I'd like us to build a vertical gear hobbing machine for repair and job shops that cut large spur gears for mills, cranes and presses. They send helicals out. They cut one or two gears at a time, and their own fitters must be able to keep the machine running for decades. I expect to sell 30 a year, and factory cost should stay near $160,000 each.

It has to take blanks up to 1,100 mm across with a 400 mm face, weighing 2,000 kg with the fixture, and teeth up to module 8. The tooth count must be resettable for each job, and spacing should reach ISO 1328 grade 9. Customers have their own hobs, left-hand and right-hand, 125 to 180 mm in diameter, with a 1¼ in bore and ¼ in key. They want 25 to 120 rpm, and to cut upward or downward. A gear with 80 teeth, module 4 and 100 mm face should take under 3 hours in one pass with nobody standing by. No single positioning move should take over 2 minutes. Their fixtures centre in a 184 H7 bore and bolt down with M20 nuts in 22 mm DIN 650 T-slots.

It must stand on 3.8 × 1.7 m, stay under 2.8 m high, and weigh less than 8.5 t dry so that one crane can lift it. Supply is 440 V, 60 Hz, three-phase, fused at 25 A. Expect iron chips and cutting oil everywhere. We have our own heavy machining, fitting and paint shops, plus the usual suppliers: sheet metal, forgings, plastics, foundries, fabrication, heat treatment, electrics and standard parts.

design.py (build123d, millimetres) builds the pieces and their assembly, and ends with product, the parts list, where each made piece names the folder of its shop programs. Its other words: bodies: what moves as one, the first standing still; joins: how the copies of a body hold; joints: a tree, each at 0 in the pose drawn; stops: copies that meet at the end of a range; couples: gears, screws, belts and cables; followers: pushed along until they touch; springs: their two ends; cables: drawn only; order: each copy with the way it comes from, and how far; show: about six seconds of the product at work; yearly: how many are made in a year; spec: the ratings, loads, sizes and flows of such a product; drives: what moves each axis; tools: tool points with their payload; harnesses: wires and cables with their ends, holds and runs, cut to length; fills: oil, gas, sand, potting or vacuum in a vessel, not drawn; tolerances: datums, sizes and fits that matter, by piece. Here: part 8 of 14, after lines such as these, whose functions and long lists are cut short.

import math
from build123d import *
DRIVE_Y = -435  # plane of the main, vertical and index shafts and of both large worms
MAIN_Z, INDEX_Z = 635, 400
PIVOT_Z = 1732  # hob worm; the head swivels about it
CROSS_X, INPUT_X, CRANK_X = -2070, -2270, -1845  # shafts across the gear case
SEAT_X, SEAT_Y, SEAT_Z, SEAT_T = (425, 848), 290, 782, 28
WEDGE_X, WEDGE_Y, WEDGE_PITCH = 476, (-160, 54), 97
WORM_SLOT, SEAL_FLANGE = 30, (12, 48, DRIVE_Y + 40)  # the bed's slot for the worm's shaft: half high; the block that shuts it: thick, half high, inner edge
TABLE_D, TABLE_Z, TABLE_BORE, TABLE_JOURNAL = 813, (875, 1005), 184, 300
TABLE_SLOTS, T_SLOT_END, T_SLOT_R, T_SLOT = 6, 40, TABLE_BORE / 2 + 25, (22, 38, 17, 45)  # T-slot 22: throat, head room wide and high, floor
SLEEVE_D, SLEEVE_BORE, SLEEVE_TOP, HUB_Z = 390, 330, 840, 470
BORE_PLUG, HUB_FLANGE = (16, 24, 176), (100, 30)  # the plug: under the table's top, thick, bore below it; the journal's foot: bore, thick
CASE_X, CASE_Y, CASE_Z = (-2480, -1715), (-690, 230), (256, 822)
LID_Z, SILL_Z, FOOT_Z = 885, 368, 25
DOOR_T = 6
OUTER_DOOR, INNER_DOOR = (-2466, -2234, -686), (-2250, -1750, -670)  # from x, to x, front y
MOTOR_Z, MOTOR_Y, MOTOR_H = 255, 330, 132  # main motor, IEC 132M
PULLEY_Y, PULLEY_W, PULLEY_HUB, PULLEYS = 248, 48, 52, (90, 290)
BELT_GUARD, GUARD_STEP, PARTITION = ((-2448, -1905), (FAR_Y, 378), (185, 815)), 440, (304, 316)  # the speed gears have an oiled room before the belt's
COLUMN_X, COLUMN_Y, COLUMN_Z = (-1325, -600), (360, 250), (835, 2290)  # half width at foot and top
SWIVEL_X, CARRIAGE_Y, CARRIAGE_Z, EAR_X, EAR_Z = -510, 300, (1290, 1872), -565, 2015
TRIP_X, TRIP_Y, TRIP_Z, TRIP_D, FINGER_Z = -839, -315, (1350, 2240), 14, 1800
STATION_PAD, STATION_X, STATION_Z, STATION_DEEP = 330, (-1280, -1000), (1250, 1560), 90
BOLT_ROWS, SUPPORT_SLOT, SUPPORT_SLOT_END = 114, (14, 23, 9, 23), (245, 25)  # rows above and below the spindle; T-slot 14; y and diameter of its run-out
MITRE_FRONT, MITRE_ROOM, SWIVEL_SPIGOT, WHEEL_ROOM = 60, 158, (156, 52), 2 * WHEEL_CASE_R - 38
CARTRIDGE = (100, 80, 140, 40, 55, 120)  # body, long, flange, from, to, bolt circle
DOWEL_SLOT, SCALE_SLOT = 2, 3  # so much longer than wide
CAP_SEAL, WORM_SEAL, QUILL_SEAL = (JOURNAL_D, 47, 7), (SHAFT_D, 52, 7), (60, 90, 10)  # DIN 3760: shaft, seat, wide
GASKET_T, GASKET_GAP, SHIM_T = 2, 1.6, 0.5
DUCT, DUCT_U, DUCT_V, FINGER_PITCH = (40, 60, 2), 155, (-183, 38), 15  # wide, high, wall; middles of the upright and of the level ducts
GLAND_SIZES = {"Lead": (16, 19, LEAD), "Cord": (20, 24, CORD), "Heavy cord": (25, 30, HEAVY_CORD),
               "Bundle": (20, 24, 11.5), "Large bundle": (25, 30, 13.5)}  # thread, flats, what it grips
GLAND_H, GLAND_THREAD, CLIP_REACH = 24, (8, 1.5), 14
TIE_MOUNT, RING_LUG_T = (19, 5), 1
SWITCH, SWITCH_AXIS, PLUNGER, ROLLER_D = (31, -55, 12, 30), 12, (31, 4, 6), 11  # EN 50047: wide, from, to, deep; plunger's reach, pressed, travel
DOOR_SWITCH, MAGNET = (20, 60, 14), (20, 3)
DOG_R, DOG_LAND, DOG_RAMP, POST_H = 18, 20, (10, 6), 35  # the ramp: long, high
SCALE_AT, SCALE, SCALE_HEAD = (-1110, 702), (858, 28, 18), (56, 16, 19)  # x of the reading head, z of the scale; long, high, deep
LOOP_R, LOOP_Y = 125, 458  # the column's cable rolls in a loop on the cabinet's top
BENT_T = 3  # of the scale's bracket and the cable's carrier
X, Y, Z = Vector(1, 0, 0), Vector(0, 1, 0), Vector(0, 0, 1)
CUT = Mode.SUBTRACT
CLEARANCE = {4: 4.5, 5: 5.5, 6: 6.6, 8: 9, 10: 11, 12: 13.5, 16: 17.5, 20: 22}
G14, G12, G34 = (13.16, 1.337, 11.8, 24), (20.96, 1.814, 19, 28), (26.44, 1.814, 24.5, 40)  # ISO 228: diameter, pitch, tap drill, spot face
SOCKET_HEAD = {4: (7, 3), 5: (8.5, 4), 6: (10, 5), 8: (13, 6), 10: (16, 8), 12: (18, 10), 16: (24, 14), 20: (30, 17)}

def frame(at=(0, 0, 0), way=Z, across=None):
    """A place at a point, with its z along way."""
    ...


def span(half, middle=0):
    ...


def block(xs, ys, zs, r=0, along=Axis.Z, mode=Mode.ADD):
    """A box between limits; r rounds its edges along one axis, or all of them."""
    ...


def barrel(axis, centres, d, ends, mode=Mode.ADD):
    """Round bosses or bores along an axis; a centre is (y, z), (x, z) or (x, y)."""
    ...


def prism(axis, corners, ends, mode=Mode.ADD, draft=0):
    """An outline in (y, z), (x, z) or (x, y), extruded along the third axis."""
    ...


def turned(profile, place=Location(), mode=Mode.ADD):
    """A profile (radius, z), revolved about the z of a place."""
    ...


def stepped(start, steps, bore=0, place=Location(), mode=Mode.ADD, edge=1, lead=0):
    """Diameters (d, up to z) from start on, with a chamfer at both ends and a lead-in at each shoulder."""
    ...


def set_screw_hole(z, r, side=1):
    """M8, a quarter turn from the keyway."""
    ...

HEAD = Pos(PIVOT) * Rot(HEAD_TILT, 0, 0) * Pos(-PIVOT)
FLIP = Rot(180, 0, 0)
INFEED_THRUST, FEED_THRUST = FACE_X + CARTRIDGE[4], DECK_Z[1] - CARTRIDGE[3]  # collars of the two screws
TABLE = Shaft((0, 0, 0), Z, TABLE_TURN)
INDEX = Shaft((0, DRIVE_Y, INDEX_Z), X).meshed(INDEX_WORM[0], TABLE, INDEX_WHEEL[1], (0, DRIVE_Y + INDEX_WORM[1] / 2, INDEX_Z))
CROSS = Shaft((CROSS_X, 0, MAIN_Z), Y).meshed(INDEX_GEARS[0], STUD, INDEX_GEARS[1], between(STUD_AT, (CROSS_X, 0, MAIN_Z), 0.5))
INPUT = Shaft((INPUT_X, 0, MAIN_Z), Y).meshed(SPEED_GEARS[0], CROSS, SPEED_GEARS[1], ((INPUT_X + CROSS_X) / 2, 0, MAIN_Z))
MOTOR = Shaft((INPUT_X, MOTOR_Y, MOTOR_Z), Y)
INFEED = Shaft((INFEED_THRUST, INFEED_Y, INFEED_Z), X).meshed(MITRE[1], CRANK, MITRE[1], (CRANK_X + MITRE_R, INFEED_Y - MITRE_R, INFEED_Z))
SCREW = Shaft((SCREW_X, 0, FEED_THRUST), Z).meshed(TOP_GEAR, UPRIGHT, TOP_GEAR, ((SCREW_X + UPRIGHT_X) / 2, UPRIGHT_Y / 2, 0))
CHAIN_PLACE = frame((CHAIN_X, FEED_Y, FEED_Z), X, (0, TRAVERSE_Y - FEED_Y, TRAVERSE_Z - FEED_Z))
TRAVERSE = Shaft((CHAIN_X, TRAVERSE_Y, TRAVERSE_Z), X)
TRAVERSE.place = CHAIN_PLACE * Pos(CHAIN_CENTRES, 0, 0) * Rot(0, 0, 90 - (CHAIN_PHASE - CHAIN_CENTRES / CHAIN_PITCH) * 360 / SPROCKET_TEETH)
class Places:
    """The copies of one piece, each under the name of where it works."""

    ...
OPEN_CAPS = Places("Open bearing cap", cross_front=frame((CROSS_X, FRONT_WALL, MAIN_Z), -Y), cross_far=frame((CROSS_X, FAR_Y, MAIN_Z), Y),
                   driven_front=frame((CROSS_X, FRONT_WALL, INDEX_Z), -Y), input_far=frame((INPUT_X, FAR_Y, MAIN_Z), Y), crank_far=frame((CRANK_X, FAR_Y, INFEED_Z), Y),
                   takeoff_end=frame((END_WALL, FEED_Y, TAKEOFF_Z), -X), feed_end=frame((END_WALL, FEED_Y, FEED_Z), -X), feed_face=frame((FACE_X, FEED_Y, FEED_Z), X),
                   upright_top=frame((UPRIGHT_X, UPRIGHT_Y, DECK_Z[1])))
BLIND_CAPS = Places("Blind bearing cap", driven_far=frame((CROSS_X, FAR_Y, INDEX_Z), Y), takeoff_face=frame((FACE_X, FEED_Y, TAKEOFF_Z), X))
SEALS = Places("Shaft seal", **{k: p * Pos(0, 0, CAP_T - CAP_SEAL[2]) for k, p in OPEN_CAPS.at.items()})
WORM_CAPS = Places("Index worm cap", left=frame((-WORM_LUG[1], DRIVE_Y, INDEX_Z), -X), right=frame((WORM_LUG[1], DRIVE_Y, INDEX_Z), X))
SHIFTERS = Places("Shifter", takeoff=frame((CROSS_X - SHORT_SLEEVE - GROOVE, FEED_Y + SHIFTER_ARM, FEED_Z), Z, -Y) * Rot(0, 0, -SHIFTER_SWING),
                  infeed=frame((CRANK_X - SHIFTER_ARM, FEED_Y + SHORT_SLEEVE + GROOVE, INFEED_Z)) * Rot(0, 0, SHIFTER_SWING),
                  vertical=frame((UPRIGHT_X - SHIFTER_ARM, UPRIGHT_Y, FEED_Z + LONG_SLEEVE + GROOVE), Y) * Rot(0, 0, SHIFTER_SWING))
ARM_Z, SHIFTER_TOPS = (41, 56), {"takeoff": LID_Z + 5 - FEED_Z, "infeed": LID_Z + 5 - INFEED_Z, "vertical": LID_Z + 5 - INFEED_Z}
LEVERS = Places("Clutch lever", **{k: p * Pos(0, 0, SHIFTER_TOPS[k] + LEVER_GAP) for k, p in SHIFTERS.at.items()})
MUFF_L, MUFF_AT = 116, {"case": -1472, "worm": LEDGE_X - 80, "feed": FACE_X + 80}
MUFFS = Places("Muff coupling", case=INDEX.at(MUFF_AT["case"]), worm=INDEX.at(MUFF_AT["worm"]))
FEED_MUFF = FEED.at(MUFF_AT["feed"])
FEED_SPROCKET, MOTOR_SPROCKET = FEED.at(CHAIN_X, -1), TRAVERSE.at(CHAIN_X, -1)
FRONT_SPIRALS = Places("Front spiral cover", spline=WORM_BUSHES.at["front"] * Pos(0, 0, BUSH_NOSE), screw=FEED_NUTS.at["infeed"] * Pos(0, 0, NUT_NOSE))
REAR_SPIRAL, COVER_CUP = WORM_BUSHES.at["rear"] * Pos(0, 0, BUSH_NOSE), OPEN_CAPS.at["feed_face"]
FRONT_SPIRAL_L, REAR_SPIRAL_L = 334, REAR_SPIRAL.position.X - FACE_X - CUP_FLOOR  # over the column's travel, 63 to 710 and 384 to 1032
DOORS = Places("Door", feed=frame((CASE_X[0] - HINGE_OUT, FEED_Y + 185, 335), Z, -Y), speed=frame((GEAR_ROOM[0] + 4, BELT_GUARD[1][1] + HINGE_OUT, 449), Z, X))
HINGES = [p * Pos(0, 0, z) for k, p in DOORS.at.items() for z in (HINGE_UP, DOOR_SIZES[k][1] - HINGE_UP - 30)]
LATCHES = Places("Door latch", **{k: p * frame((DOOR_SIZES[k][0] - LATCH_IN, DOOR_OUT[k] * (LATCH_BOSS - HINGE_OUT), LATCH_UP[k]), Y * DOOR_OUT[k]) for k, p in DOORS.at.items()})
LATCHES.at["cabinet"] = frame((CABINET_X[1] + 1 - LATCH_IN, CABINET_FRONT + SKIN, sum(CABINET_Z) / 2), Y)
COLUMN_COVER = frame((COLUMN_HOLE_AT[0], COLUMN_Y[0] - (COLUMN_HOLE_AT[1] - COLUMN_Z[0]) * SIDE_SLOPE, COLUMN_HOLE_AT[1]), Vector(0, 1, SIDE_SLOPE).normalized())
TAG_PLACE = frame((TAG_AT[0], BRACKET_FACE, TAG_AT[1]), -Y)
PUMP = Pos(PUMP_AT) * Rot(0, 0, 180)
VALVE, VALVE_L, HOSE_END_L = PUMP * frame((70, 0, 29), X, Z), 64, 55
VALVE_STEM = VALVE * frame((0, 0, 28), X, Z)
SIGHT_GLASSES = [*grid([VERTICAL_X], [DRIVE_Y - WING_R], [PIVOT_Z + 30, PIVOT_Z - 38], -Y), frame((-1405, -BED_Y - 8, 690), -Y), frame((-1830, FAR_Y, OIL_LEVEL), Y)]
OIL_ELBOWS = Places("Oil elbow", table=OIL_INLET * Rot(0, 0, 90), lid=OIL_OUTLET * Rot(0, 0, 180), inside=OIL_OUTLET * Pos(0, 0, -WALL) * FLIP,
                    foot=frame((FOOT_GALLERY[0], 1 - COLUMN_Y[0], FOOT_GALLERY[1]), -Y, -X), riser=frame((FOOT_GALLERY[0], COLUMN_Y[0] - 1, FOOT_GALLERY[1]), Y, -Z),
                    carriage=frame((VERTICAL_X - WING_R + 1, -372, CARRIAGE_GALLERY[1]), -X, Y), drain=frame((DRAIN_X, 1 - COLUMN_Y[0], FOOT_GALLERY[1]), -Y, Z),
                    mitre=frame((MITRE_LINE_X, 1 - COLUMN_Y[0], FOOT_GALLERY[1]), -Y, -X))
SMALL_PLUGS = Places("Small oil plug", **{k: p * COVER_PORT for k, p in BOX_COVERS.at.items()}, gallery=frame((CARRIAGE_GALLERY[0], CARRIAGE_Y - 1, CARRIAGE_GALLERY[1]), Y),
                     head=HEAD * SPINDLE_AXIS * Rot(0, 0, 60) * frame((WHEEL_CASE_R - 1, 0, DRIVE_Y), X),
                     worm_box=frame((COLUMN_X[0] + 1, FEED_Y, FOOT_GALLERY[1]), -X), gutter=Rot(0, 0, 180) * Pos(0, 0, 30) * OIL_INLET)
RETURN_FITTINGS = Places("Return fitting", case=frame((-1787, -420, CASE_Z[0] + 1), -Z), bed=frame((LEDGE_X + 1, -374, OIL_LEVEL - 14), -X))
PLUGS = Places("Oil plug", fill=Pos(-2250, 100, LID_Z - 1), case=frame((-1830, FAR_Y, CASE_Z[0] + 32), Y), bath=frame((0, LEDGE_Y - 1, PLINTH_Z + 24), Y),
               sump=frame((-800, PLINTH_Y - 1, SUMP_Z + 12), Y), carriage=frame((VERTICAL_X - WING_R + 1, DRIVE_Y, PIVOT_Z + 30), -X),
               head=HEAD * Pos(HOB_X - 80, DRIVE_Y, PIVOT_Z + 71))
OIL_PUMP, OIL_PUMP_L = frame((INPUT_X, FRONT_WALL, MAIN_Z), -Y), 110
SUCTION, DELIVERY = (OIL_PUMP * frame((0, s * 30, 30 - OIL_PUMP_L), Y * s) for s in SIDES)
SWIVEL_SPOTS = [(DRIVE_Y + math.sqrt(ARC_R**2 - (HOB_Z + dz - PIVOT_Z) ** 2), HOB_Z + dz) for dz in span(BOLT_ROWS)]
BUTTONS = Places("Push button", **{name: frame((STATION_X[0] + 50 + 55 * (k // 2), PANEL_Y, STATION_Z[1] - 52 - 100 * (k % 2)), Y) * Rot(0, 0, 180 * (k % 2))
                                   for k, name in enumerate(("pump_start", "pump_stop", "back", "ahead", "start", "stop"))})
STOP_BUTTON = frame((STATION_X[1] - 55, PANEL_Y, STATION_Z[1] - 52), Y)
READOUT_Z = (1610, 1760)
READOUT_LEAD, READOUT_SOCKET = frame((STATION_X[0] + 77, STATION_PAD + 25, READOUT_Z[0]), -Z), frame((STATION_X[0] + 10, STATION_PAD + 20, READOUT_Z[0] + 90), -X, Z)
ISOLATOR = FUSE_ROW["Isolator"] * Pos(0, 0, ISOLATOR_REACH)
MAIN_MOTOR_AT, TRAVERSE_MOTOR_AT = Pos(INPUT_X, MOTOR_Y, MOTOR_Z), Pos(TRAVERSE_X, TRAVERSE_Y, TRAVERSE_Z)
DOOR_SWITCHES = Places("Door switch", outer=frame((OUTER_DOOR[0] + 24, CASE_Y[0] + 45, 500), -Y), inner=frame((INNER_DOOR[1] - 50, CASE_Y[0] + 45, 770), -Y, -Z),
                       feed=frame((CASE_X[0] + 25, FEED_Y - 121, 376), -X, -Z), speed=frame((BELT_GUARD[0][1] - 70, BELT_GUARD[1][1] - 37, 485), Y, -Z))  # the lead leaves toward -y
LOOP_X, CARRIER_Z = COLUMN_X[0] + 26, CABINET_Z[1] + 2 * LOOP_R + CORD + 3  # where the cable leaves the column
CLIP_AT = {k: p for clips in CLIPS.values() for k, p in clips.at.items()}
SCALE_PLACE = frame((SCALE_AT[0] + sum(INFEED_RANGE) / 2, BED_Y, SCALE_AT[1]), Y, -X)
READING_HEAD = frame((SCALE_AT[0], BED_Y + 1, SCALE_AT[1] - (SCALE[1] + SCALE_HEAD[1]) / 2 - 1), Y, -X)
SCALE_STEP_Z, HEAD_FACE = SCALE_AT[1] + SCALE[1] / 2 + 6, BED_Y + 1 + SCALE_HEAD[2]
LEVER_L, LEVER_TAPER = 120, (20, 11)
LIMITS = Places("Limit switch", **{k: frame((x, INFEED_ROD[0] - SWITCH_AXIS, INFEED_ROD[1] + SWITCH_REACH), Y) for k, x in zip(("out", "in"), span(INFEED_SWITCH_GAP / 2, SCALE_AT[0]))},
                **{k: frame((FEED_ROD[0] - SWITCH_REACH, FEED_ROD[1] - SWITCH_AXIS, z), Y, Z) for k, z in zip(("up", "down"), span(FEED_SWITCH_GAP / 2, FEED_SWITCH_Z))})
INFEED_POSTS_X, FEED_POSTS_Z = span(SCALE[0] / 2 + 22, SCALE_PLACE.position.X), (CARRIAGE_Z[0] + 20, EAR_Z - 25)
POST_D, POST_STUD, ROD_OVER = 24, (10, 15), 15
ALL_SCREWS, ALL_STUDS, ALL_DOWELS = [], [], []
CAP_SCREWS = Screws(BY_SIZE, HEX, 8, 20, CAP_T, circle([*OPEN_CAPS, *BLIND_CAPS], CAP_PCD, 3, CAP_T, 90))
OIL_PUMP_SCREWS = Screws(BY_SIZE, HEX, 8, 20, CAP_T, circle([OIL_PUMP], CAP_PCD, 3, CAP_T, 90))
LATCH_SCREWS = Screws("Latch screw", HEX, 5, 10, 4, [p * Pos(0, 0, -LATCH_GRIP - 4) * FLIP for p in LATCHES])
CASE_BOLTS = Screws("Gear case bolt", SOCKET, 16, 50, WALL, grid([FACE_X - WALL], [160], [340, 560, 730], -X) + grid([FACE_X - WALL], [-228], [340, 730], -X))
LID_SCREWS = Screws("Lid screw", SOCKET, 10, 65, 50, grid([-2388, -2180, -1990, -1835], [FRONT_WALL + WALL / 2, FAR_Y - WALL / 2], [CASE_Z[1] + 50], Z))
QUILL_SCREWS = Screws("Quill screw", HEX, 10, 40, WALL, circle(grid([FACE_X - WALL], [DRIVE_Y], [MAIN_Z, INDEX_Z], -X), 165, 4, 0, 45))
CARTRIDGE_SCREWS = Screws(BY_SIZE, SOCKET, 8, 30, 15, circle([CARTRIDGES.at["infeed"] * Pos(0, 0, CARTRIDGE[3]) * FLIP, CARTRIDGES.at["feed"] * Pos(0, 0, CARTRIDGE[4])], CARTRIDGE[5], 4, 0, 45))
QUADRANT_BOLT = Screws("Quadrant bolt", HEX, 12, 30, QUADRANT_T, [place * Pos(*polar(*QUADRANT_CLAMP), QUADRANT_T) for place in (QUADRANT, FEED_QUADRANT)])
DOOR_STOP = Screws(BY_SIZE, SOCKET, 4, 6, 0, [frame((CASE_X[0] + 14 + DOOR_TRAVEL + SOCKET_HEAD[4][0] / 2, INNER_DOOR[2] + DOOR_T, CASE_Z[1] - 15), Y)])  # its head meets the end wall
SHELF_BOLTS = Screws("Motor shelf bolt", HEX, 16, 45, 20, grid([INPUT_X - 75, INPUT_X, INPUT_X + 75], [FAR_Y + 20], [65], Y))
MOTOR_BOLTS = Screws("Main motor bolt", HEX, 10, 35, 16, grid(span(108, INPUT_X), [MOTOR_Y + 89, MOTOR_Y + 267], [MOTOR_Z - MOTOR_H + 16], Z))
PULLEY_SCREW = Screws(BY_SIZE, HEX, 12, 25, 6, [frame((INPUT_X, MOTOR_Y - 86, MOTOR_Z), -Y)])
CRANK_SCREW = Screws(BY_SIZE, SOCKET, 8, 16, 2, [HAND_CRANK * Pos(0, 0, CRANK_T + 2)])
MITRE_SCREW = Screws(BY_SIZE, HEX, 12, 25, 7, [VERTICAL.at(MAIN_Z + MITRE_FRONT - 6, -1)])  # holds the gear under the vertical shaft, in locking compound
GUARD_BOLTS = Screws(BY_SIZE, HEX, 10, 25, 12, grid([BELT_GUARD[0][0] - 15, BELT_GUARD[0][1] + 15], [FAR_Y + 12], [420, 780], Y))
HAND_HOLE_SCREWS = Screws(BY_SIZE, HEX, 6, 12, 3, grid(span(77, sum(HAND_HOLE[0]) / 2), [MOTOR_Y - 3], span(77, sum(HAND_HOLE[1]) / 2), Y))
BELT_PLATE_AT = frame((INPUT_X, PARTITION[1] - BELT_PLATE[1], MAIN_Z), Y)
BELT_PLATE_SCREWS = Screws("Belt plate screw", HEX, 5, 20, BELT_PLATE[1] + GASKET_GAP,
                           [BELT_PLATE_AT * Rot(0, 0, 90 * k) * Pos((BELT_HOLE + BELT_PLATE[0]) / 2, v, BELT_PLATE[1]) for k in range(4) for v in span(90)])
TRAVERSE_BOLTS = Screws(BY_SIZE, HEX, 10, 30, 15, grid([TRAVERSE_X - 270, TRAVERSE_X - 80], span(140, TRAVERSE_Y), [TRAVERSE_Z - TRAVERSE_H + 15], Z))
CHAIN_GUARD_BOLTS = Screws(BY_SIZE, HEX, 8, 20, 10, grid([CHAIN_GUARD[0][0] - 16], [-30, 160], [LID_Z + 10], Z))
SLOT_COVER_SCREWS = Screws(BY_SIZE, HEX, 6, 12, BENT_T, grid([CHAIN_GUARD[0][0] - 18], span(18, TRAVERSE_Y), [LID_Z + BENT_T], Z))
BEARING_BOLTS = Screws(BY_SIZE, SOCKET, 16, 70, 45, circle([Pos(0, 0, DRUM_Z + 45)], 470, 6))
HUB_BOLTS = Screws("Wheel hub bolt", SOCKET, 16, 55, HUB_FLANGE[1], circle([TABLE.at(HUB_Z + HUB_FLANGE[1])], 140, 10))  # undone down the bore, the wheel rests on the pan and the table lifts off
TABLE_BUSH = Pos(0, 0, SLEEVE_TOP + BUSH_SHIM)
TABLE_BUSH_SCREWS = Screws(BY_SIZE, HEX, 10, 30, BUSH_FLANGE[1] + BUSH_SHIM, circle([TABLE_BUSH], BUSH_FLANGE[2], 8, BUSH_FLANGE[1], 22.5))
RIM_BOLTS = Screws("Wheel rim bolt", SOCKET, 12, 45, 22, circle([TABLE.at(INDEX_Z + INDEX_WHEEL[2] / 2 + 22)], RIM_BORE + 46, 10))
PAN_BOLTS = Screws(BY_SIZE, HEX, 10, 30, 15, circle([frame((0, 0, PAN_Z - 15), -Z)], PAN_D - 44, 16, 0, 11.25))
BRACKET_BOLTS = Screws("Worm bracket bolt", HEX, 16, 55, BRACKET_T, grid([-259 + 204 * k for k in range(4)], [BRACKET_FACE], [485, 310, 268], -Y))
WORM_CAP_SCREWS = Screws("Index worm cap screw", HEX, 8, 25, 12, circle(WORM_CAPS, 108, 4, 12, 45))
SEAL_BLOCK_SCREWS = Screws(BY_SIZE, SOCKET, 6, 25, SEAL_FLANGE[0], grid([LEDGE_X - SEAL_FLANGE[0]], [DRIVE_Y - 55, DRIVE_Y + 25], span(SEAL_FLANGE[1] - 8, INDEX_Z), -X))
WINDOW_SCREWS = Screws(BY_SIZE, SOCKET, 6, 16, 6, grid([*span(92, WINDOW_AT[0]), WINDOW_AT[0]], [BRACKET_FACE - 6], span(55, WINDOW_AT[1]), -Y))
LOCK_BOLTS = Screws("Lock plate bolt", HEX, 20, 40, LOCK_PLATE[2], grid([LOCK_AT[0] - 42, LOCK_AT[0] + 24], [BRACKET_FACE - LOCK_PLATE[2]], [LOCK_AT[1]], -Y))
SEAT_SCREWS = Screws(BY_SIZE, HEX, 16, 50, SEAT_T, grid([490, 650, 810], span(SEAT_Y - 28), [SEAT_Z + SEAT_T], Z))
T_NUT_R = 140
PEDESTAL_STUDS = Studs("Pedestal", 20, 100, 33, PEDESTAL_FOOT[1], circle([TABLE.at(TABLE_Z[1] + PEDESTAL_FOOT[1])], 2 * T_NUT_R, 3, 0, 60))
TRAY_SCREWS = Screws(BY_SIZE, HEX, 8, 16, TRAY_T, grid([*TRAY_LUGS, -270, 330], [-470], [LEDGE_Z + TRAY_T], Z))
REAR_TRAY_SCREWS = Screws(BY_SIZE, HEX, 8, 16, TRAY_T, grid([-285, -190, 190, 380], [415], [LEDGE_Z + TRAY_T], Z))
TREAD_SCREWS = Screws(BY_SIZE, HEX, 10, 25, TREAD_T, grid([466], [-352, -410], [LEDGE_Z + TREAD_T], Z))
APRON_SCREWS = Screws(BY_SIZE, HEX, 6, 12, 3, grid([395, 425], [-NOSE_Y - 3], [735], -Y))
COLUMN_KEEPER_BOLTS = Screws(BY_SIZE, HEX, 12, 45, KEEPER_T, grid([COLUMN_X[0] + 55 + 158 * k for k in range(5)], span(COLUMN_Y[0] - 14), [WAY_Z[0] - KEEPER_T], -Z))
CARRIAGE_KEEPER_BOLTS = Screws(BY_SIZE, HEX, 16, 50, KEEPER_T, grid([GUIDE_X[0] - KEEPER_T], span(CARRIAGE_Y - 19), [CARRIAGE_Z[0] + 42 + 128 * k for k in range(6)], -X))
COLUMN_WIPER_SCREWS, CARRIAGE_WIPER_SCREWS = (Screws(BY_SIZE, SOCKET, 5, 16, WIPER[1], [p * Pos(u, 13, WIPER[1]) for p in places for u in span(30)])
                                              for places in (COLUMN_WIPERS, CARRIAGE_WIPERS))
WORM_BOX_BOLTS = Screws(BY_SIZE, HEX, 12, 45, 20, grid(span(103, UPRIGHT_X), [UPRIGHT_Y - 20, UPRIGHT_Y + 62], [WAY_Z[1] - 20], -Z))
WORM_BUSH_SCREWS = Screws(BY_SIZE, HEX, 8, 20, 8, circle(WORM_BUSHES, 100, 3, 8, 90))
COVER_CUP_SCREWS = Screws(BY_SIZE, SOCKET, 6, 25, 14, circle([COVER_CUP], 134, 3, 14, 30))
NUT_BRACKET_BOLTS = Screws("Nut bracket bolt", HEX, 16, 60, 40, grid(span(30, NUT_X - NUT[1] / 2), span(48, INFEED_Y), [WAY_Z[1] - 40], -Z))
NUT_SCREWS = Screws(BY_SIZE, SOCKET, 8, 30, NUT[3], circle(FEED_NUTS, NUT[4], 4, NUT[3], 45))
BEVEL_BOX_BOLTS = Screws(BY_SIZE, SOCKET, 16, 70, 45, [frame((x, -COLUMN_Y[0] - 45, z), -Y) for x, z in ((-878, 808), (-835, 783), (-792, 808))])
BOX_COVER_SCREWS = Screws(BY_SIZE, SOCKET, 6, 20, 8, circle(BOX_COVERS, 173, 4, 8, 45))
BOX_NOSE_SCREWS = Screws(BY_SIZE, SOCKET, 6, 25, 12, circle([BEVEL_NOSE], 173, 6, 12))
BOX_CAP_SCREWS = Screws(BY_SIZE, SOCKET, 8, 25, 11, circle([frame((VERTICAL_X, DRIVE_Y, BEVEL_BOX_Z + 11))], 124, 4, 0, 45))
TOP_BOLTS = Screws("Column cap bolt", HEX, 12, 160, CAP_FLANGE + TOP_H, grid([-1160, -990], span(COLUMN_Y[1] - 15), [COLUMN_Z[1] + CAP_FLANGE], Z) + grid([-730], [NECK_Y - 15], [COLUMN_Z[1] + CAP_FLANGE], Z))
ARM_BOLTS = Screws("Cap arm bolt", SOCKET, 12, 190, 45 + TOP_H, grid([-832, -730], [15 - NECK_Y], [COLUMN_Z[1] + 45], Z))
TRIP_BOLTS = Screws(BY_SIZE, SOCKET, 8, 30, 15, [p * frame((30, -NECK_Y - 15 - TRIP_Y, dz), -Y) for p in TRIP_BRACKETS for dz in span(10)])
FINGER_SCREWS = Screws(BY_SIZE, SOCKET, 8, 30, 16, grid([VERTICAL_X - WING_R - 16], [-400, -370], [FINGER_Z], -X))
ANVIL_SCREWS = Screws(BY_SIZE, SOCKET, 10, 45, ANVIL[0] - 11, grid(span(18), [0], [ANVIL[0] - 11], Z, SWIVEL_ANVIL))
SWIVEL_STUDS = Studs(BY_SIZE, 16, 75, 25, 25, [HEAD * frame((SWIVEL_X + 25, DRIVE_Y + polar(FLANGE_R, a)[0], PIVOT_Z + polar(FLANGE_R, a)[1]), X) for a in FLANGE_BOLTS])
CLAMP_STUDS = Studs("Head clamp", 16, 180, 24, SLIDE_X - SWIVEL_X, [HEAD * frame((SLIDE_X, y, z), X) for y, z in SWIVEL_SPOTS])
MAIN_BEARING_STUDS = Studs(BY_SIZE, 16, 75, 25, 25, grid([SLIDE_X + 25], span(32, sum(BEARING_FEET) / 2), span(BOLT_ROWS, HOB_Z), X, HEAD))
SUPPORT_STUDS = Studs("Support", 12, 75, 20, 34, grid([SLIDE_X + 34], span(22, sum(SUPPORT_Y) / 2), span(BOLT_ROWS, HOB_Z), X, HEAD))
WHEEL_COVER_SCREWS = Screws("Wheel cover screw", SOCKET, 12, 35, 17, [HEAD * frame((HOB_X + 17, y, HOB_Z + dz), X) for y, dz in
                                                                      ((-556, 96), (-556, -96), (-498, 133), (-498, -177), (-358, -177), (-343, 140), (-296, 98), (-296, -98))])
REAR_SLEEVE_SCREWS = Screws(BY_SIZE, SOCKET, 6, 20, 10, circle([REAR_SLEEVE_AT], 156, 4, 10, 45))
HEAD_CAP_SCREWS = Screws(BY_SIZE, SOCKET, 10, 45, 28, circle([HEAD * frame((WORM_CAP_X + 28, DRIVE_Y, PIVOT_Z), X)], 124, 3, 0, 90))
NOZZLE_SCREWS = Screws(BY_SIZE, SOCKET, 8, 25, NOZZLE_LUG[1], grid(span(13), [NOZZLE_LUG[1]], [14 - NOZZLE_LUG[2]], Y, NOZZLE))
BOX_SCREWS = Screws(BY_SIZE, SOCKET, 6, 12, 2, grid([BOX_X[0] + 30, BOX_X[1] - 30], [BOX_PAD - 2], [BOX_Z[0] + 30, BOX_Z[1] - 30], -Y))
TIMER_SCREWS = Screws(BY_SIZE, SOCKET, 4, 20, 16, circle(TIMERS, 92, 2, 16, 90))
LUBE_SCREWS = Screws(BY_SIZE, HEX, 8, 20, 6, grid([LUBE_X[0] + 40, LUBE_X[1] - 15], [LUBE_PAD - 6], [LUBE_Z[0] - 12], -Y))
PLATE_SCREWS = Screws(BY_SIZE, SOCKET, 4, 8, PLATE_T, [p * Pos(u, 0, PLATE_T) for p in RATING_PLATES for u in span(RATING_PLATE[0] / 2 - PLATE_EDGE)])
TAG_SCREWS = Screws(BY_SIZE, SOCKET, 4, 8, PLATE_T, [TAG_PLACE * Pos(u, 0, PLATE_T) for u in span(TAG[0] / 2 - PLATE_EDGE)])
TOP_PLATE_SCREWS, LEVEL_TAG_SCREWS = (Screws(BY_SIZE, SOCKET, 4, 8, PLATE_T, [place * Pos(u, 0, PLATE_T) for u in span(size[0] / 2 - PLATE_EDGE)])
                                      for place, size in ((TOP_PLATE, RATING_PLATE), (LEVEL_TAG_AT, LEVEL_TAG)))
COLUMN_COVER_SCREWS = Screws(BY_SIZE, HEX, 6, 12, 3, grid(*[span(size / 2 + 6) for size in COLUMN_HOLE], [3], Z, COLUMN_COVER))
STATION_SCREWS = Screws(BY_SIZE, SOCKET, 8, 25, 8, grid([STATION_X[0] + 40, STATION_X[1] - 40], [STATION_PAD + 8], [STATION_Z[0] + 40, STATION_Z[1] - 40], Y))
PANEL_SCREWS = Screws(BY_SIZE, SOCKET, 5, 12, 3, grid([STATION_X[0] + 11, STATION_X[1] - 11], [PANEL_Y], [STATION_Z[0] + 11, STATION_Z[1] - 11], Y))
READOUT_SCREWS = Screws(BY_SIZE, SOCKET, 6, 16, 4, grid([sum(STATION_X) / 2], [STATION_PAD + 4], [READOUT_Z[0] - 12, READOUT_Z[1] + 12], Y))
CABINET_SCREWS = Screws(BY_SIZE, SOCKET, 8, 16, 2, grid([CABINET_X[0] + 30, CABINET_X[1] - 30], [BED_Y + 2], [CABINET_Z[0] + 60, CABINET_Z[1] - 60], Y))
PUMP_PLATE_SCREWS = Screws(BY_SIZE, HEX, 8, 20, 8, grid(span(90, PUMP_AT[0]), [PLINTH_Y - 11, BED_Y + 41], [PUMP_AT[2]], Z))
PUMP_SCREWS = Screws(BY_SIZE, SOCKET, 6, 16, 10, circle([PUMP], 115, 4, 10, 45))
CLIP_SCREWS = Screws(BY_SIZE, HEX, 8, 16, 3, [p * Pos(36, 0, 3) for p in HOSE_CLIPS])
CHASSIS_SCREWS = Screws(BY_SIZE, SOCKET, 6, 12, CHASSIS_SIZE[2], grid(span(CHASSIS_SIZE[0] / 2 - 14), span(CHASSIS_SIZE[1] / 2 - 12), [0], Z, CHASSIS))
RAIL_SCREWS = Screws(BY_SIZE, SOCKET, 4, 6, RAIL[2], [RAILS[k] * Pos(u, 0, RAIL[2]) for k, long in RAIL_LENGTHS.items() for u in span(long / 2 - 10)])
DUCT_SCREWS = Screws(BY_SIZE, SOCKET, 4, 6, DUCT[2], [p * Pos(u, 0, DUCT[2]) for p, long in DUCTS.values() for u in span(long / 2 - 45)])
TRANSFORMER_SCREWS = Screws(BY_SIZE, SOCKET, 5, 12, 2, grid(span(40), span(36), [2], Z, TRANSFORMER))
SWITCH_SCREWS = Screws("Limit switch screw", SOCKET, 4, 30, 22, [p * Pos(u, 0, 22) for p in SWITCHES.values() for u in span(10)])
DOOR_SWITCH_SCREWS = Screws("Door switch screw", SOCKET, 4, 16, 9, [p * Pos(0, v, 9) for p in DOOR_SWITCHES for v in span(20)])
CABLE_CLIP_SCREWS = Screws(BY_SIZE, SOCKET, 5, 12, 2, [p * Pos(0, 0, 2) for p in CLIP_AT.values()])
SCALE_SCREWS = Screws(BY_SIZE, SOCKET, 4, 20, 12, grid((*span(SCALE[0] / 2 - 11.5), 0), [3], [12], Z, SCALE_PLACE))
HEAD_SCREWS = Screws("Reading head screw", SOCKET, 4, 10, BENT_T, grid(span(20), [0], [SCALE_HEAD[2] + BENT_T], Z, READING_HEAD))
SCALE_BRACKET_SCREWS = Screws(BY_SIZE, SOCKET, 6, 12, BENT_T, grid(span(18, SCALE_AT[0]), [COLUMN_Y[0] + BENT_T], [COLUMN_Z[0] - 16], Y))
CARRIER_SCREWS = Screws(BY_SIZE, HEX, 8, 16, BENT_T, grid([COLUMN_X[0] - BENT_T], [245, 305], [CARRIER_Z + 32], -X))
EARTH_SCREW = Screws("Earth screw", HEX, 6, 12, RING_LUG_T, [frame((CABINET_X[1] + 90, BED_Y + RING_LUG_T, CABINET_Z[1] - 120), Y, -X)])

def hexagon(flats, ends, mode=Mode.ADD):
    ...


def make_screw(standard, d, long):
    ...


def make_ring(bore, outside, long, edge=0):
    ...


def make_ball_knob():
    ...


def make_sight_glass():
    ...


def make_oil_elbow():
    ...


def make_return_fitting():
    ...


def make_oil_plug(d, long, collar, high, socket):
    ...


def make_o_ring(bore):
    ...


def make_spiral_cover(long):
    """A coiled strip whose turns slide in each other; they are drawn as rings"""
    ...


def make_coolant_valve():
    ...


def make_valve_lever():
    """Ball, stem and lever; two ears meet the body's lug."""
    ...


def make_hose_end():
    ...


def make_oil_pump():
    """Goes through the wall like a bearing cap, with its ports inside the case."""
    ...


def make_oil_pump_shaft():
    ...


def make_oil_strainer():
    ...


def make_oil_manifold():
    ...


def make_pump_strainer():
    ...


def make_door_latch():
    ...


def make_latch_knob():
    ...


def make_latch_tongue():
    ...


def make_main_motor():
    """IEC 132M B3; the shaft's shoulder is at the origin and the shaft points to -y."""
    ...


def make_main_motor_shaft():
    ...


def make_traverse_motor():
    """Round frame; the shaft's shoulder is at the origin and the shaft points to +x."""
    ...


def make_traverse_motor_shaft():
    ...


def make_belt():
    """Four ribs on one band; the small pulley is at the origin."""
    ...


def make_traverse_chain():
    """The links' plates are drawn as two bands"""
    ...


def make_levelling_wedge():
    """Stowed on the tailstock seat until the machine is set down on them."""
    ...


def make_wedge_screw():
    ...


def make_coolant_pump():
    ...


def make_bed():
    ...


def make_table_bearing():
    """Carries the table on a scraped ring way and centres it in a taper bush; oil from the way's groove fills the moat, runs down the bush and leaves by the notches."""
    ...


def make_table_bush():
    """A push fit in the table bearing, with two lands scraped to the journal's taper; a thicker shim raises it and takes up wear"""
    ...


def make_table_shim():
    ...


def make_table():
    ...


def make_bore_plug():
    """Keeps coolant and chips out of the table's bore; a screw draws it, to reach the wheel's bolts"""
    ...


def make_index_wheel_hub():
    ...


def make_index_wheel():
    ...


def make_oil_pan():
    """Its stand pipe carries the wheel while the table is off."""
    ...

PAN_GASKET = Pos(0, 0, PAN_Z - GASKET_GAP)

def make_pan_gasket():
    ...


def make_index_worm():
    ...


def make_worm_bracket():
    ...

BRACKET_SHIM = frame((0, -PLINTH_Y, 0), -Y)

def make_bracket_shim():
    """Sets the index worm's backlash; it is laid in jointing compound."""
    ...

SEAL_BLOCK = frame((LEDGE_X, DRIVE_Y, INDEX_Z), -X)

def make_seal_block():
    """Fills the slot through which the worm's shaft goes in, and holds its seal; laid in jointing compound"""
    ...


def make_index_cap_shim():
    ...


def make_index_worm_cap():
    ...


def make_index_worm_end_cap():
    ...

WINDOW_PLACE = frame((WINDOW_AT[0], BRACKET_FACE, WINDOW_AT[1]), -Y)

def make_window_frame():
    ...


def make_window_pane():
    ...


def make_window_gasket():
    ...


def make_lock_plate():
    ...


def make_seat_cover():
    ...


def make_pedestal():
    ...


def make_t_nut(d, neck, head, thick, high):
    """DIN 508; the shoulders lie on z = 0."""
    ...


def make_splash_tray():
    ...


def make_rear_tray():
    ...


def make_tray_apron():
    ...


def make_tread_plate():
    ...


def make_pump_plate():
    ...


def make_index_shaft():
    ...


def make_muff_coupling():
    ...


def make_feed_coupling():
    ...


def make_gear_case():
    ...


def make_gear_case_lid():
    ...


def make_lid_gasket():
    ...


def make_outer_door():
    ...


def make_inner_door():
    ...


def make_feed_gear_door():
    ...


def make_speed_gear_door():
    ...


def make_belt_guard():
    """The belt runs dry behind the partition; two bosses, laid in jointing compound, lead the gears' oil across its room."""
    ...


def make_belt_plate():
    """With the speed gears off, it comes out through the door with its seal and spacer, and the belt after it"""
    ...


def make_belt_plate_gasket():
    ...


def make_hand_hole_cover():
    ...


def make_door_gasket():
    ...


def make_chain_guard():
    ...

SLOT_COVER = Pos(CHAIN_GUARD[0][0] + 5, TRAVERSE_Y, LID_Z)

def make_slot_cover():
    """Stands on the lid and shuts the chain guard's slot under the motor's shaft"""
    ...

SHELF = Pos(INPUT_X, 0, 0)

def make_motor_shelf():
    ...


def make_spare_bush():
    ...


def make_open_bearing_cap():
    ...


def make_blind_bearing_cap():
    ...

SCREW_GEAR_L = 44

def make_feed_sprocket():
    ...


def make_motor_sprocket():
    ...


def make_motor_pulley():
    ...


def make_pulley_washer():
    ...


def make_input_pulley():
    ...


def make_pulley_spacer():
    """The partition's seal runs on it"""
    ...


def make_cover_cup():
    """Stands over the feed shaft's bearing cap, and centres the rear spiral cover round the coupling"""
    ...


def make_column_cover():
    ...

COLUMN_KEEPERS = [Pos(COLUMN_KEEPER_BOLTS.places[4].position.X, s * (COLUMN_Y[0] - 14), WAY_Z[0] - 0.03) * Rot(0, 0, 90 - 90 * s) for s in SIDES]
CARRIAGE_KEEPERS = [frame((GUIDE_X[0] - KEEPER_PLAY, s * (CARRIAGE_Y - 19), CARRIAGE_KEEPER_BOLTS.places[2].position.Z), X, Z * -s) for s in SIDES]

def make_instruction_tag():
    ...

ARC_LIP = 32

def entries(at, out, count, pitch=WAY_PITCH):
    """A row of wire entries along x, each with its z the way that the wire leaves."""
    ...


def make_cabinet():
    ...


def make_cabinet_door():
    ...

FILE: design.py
def make_duct_lid(long):
    wide, high, _ = DUCT
    side = [(wide / 2 + y, high + z) for y, z in ((0.7, 0), (0.7, -3), (0, -3), (0.7, -5), (2, -5), (2, 1.5))]
    with BuildPart() as lid:
        prism("x", side + [(-y, z) for y, z in side[::-1]], span(long / 2))
    return lid.part


def make_gland(kind):
    d, flats, bore = GLAND_SIZES[kind]
    with BuildPart() as gland:
        turned([(0, -GLAND_THREAD[0]), (d / 2, -GLAND_THREAD[0]), (d / 2, 9), (flats / 2 - 0.5, 9), (flats / 2 - 0.5, GLAND_H, 4), (0, GLAND_H)])
        hexagon(flats, (0, 5))
        hexagon(flats, (9, 18))
        Hole(bore / 2)
    return gland.part


def make_gland_nut(d):
    with BuildPart() as nut:
        hexagon(d + 5, (0, 5))
        Hole(d / 2)
    return nut.part


def clip_loop(kind):
    """The middle of a clip's loop, with z along the cable."""
    return frame((CLIP_REACH, 0, GLAND_SIZES[kind][2] / 2 + 1.5), Y)


def make_cable_clip(kind):
    bore = GLAND_SIZES[kind][2]
    with BuildPart() as clip:
        block((-6, CLIP_REACH), span(6), (0, 2))
        stepped(-6, [(bore + 2.8, 6)], place=clip_loop(kind), edge=0)
        stepped(-6, [(bore, 6)], place=clip_loop(kind), mode=CUT)
        Hole(CLEARANCE[CABLE_CLIP_SCREWS.d] / 2)
    return clip.part


def make_tie_mount():
    wide, high = TIE_MOUNT
    with BuildPart() as mount:
        block(span(wide / 2), span(wide / 2), (0, 2), 2)
        block(span(4), span(4), (2, high))
        block(span(4), span(2), (2, high - 1.5), mode=CUT)
    return mount.part


BUTTON_ENTRIES = entries((0, 15, -42), Y, 2, 10)


def make_push_button():
    """For a 22 mm hole in a panel on z = 0; also the body of the emergency stop."""
    with BuildPart() as body:
        stepped(-22, [(22, 0), (30, 10)])
        block(span(9), span(6), (-52, -21))
        barrel("z", (0, 0), 18.1, (-6, 10), CUT)
    return body.part


def make_contact_block():
    with BuildPart() as contacts:
        block(span(14), span(15), (-52, -22), 2)
        block(span(9), span(6), (-52, -22), mode=CUT)
        for place in BUTTON_ENTRIES:
            stepped(-8, [(4.8, 0)], place=place, mode=CUT)
    return contacts.part


def make_button_cap(head, high):
    with BuildPart() as cap:
        turned([(0, -2), (9, -2), *[(9, 14), (head / 2, 14)] * (head > 18), (head / 2, high, (high - 10) / 3), (0, high)])
    return cap.part


def make_readout():
    with BuildPart() as readout:
        block((STATION_X[0] + 10, STATION_X[1] - 10), (STATION_PAD, STATION_PAD + 70), READOUT_Z, 6, Axis.Y)
        block(span(20, sum(STATION_X) / 2), (STATION_PAD, STATION_PAD + 4), (READOUT_Z[0] - 22, READOUT_Z[1] + 22))
        block((STATION_X[0] + 90, STATION_X[1] - 30), (STATION_PAD + 68, STATION_PAD + 70), (READOUT_Z[1] - 65, READOUT_Z[1] - 25), mode=CUT)
        with Locations(frame((sum(STATION_X) / 2, STATION_PAD + 70, READOUT_Z[0] + 42), Y)):
            with GridLocations(30, 28, 7, 2):
                Box(22, 20, 3)  # keys
        with Locations(READOUT_SOCKET):
            Box(19, 10, 12, mode=CUT)  # D-sub 9
            Box(16, 7, 6, align=(Align.CENTER, Align.CENTER, Align.MAX))
        READOUT_SCREWS.clear()
    return readout.part


def make_linear_scale():
    long, high, deep = SCALE
    with BuildPart() as housing:
        block(span(long / 2), span(high / 2), (0, deep), 2, Axis.X)
        block(span(long / 2 - 25), (-high / 2, -2), span(2.05, deep / 2), mode=CUT)
        SCALE_SCREWS.clear(deep, SCALE_PLACE)
        ends = [Plane((SCALE_PLACE.inverse() * place).position, X, Z) for place in SCALE_SCREWS.places[:2]]
        for wide, amount in ((CLEARANCE[SCALE_SCREWS.d], -deep), (SOCKET_HEAD[SCALE_SCREWS.d][0] + 2, deep)):  # its end holes are slots
            with BuildSketch(*ends):
                SlotCenterToCenter(SCALE_SLOT, wide)
            extrude(amount=amount, mode=CUT)
    return housing.part


def make_reading_head():
    long, high, deep = SCALE_HEAD
    with BuildPart() as head:
        block(span(long / 2), span(high / 2), (0, deep), 2)
        block(span(15), (high / 2, high / 2 + SCALE[1] / 2 - 1.05), span(2, SCALE[2] / 2 - 1))  # reaches through the sealing lips
        HEAD_SCREWS.tap(READING_HEAD)
    return head.part


def make_scale_bracket():
    t, y0, y1, z0, z1, z2 = BENT_T, HEAD_FACE, COLUMN_Y[0], READING_HEAD.position.Z - 10, SCALE_STEP_Z, COLUMN_Z[0] - 4
    with BuildPart() as bracket:
        prism("x", [(y0, z0), (y0 + t, z0), (y0 + t, z1, t), (y1 + t, z1, 2 * t), (y1 + t, z2), (y1, z2), (y1, z1 + t, t), (y0, z1 + t, 2 * t)], span(SCALE_HEAD[0] / 2, SCALE_AT[0]))
        block(span(5, SCALE_AT[0]), (y0, y0 + t), span(15, z0), 4, Axis.Y, CUT)
        HEAD_SCREWS.clear()
        SCALE_BRACKET_SCREWS.clear()
        stepped(-t, [(CLEARANCE[CABLE_CLIP_SCREWS.d], 0)], place=CLIP_AT["scale_1"], mode=CUT)
    return bracket.part


CARRIER_Y = span(25, LOOP_Y - 7)


def make_cable_carrier():
    t, x, z = BENT_T, COLUMN_X[0], CARRIER_Z
    with BuildPart() as carrier:
        prism("x", [(225, z + 14, 6), (CARRIER_Y[1], z + 14), (CARRIER_Y[1], z + 40, 6), (225, z + 64, 6)], (x - t, x))
        prism("y", [(x - t, z + 15), (x - t, z, 2 * t), (LOOP_X + 15, z), (LOOP_X + 15, z + t), (x, z + t, t), (x, z + 15)], CARRIER_Y)
        CABLE_CLIP_SCREWS.tap()
        CARRIER_SCREWS.clear()
    return carrier.part


SWITCH_LEAD, DOOR_LEAD = frame((0, SWITCH[1] - 10, SWITCH[3] / 2), -Y), frame((0, -DOOR_SWITCH[1] / 2, DOOR_SWITCH[2] / 2), -Y)


def make_limit_switch():
    """Its back lies on z = 0 and its plunger points to +y."""
    wide, start, end, deep = SWITCH
    with BuildPart() as body:
        block(span(wide / 2), (start, end), (0, deep), 3)
        stepped(-12, [(16, 0)], place=SWITCH_LEAD, edge=2)
        block(span(4.05), (-PLUNGER[2], end), span(4.05, SWITCH_AXIS), mode=CUT)
        SWITCH_SCREWS.clear(deep, LIMITS.at["out"], range(2))
    return body.part


def make_roller_plunger():
    axle = PLUNGER[0] - ROLLER_D / 2
    with BuildPart() as plunger:
        block(span(4), (0, axle), span(4, SWITCH_AXIS))
        barrel("z", (0, axle), ROLLER_D, span(2, SWITCH_AXIS))
    return plunger.part


def make_door_switch():
    wide, long, deep = DOOR_SWITCH
    with BuildPart() as switch:
        block(span(wide / 2), span(long / 2), (0, deep), 3)
        DOOR_SWITCH_SCREWS.clear(deep, DOOR_SWITCHES.at["outer"], range(2))
    return switch.part


def make_switch_dog():
    with BuildPart() as dog:
        turned([(TRIP_D / 2, 0), (DOG_R - 1, 0), (DOG_R, 1), (DOG_R, DOG_LAND), (DOG_R - DOG_RAMP[1], DOG_LAND + DOG_RAMP[0]), (TRIP_D / 2, DOG_LAND + DOG_RAMP[0])])
        set_screw_hole(DOG_LAND / 2, DOG_R)
    return dog.part


def make_rod_post():
    (d, long), top = POST_STUD, POST_H + TRIP_D / 2 + 10
    with BuildPart() as post:
        stepped(-long, [(d, -3), (d - 2.3, 0), (POST_D, top)])
        barrel("x", (0, POST_H), TRIP_D, span(POST_D / 2), CUT)
        barrel("z", (0, 0), 8, (POST_H, top), CUT)
    return post.part


def dog_rod(ends):
    with BuildPart() as rod:
        stepped(0, [(TRIP_D, ends[1] - ends[0] + 2 * ROD_OVER)])
    return rod.part


def make_infeed_dog_rod():
    return dog_rod(INFEED_POSTS_X)


def make_feed_dog_rod():
    return dog_rod(FEED_POSTS_Z)


# ================================================================ assembly
TABLE_NUTS = [TABLE.at(TABLE_Z[1] - T_SLOT[3] + T_SLOT[2]) * Rot(0, 0, 60 + 120 * k) * Pos(T_NUT_R, 0, 0) for k in range(3)]
SWIVEL_NUTS = [HEAD * frame((SWIVEL_X - ARC_LIP, y, z), X, (0, PIVOT_Z - z, y - DRIVE_Y)) for y, z in SWIVEL_SPOTS]
SUPPORT_NUTS = [place * Pos(0, 0, SUPPORT_SLOT[2] - SUPPORT_SLOT[3] - SUPPORT_STUDS.grip) for place in SUPPORT_STUDS.places]
WEDGES = [Pos(WEDGE_X + k * WEDGE_PITCH, y, SEAT_Z + SEAT_T) for y in WEDGE_Y for k in range(4)]
CROSS_PINS = Places("Cross pin", **{f"{k}_{end}": p * frame((0, -18, z), Y) for k in SHIFTERS.at for end, p, z in (("arm", SHIFTERS.at[k], sum(ARM_Z) / 2), ("lever", LEVERS.at[k], 10))})
BALL_KNOBS = Places("Ball knob", **{k: p * Pos(-LEVER_L, 0, 20) for k, p in LEVERS.at.items()})
PANEL_NUTS = [p * Pos(0, 0, -3) * FLIP for p in (*BUTTONS, STOP_BUTTON)] + [ISOLATOR * Pos(0, 0, -2) * FLIP]
SCREW_LOCKS = [INFEED.at(CRANK_X + MITRE_FRONT, -1), SCREW.at(FEED_THRUST + CARTRIDGE[1] + SCREW_GEAR_L)]
PLUG_AT = TABLE.at(TABLE_Z[1] - BORE_PLUG[0])
SPARE_BUSH_AT = (-2100, -590, LID_Z)


def copies(piece, places, shift=Location()):
    return [place * shift * piece for place in places]

def like_screws(*size):
    return copies(make_screw(*size), [place for screws in ALL_SCREWS if screws.by_size and (screws.standard, screws.d, screws.long) == size for place in screws.places])


if __name__ == "__main__":
    assembly = Compound(children=[
        Location() * make_bed(),  # Bed-1
        Location() * make_table_bearing(),  # Table bearing-1
        TABLE_BUSH * make_table_bush(),  # Table bush-1
        Pos(0, 0, SLEEVE_TOP) * make_table_shim(),  # Table shim-1
        PLUG_AT * make_bore_plug(),  # Bore plug-1
        PLUG_AT * Pos(0, 0, -BORE_PLUG[1] / 2) * make_o_ring(TABLE_BORE),  # Plug O-ring-1
        TABLE.place * make_table(),  # Table-1
        TABLE.place * make_index_wheel_hub(),  # Index wheel hub-1
        TABLE.at(INDEX_Z) * make_index_wheel(),  # Index wheel-1
        Location() * make_oil_pan(),  # Oil pan-1
        PAN_GASKET * make_pan_gasket(),  # Pan gasket-1
        INDEX.place * make_index_worm(),  # Index worm-1
        Location() * make_worm_bracket(),  # Worm bracket-1
        BRACKET_SHIM * make_bracket_shim(),  # Bracket shim-1
        WORM_CAPS.at["left"] * make_index_worm_cap(),  # Index worm cap-1
        *copies(make_index_cap_shim(), WORM_CAPS),  # Index cap shim
        SEAL_BLOCK * make_seal_block(),  # Seal block-1
        *copies(make_ring(*WORM_SEAL), [SEAL_BLOCK * Pos(0, 0, SEAL_FLANGE[0] - WORM_SEAL[2]), INPUT.at(PARTITION[1], -1)]),  # Large shaft seal
        WORM_CAPS.at["right"] * make_index_worm_end_cap(),  # Index worm end cap-1
        WINDOW_PLACE * make_window_frame(),  # Window frame-1
        WINDOW_PLACE * make_window_gasket(),  # Window gasket-1
        WINDOW_PLACE * Pos(0, 0, GASKET_GAP) * make_window_pane(),  # Window pane-1
        Location() * make_lock_plate(),  # Lock plate-1
        TAG_PLACE * make_instruction_tag(),  # Instruction tag-1
        Location() * make_seat_cover(),  # Seat cover-1
        *copies(make_levelling_wedge(), WEDGES),  # Levelling wedge
        *copies(make_wedge_screw(), WEDGES, frame((0, 0, 28), -Y)),  # Wedge screw
        TABLE.at(TABLE_Z[1]) * make_pedestal(),  # Pedestal-1
        *copies(make_t_nut(20, 21.7, 35, 14, 28), TABLE_NUTS),  # Table T-nut
        Location() * make_splash_tray(),  # Splash tray-1
        Location() * make_rear_tray(),  # Rear tray-1
        Location() * make_tray_apron(),  # Tray apron-1
        Location() * make_tread_plate(),  # Tread plate-1
        Location() * make_pump_plate(),  # Pump plate-1
        PUMP * make_coolant_pump(),  # Coolant pump-1
        PUMP * Pos(0, 0, -120) * make_pump_strainer(),  # Pump strainer-1
        *copies(make_oil_elbow(), OIL_ELBOWS),  # Oil elbow
        *copies(make_return_fitting(), RETURN_FITTINGS),  # Return fitting
        VALVE * make_coolant_valve(),  # Coolant valve-1
        VALVE_STEM * make_valve_lever(),  # Valve lever-1
        VALVE * Pos(0, 0, VALVE_L) * make_hose_end(),  # Hose end-1
        *copies(make_oil_plug(G12[0], 14, 26, 5, 10), PLUGS),  # Oil plug
        *copies(make_oil_plug(G14[0], 12, 18, 3, 6), SMALL_PLUGS),  # Small oil plug
        *copies(make_sight_glass(), SIGHT_GLASSES),  # Sight glass
        INDEX.at(MUFF_AT["case"]) * make_index_shaft(),  # Index shaft-1
        *copies(make_muff_coupling(), MUFFS),  # Muff coupling
        FEED_MUFF * make_feed_coupling(),  # Feed coupling-1
        COVER_CUP * make_cover_cup(),  # Cover cup-1
        REAR_SPIRAL * make_spiral_cover(REAR_SPIRAL_L),  # Rear spiral cover-1
        *copies(make_spiral_cover(FRONT_SPIRAL_L), FRONT_SPIRALS),  # Front spiral cover
        COLUMN_COVER * make_column_cover(),  # Column cover-1
        Location() * make_cabinet(),  # Cabinet-1
        Location() * make_cabinet_door(),  # Cabinet door-1

        Location() * make_gear_case(),  # Gear case-1
        Location() * make_gear_case_lid(),  # Gear case lid-1
        Pos(0, 0, CASE_Z[1]) * make_lid_gasket(),  # Lid gasket-1
        OIL_PUMP * make_oil_pump(),  # Oil pump-1
        INPUT.place * make_oil_pump_shaft(),  # Oil pump shaft-1
        SUCTION * make_oil_strainer(),  # Oil strainer-1
        DELIVERY * make_oil_manifold(),  # Oil manifold-1
        frame((OUTER_DOOR[0], OUTER_DOOR[2] + DOOR_T, SILL_Z - 8), -Y) * make_outer_door(),  # Outer door-1
        frame((INNER_DOOR[0], INNER_DOOR[2] + DOOR_T, SILL_Z - 8), -Y) * make_inner_door(),  # Inner door-1
        DOORS.at["feed"] * make_feed_gear_door(),  # Feed gear door-1
        DOORS.at["speed"] * make_speed_gear_door(),  # Speed gear door-1
        *copies(make_ring(0, 10, 60, 1), HINGES, Pos(0, 0, -30)),  # Hinge pin
        *copies(make_door_latch(), LATCHES),  # Door latch
        *copies(make_latch_knob(), LATCHES),  # Door latch knob
        *copies(make_latch_tongue(), LATCHES),  # Door latch tongue
        *copies(make_ball_knob(), BALL_KNOBS),  # Ball knob
        Location() * make_belt_guard(),  # Belt guard-1
        BELT_PLATE_AT * make_belt_plate(),  # Belt plate-1
        BELT_PLATE_AT * Pos(0, 0, -GASKET_GAP) * make_belt_plate_gasket(),  # Belt plate gasket-1
        Location() * make_chain_guard(),  # Chain guard-1
        SLOT_COVER * make_slot_cover(),  # Slot cover-1
        SHELF * make_motor_shelf(),  # Motor shelf-1
        Pos(SPARE_BUSH_AT) * make_spare_bush(),  # Spare bush-1
        MAIN_MOTOR_AT * make_main_motor(),  # Main motor-1
        MOTOR.place * make_main_motor_shaft(),  # Main motor shaft-1
        MOTOR.at(PULLEY_Y) * make_motor_pulley(),  # Motor pulley-1
        PULLEY_SCREW.places[0] * FLIP * make_pulley_washer(),  # Pulley washer-1
        MITRE_SCREW.places[0] * FLIP * make_pulley_washer(),  # Pulley washer-2
        INPUT.at(PULLEY_Y) * make_input_pulley(),  # Input pulley-1
        INPUT.at(PULLEY_Y + PULLEY_HUB) * make_pulley_spacer(),  # Pulley spacer-1
        frame((0, BELT_GUARD[1][1] - GASKET_GAP + GASKET_T, 0), -Y) * make_door_gasket(),  # Door gasket-1
        frame((0, HAND_HOLE_SCREWS.places[0].position.Y, 0), -Y) * make_hand_hole_cover(),  # Hand hole cover-1
        frame((INPUT_X, PULLEY_Y + PULLEY_W / 2, MOTOR_Z), Y, Z) * make_belt(),  # Belt-1
        TRAVERSE_MOTOR_AT * make_traverse_motor(),  # Traverse motor-1
        TRAVERSE.place * make_traverse_motor_shaft(),  # Traverse motor shaft-1
        MOTOR_SPROCKET * make_motor_sprocket(),  # Motor sprocket-1
        FEED_SPROCKET * make_feed_sprocket(),  # Feed sprocket-1
        CHAIN_PLACE * make_traverse_chain(),  # Traverse chain-1
        *copies(make_open_bearing_cap(), OPEN_CAPS),  # Open bearing cap
        *copies(make_blind_bearing_cap(), BLIND_CAPS),  # Blind bearing cap
        *copies(make_ring(*CAP_SEAL), [*SEALS, CROSS.at(PARTITION[1], -1)]),  # Shaft seal
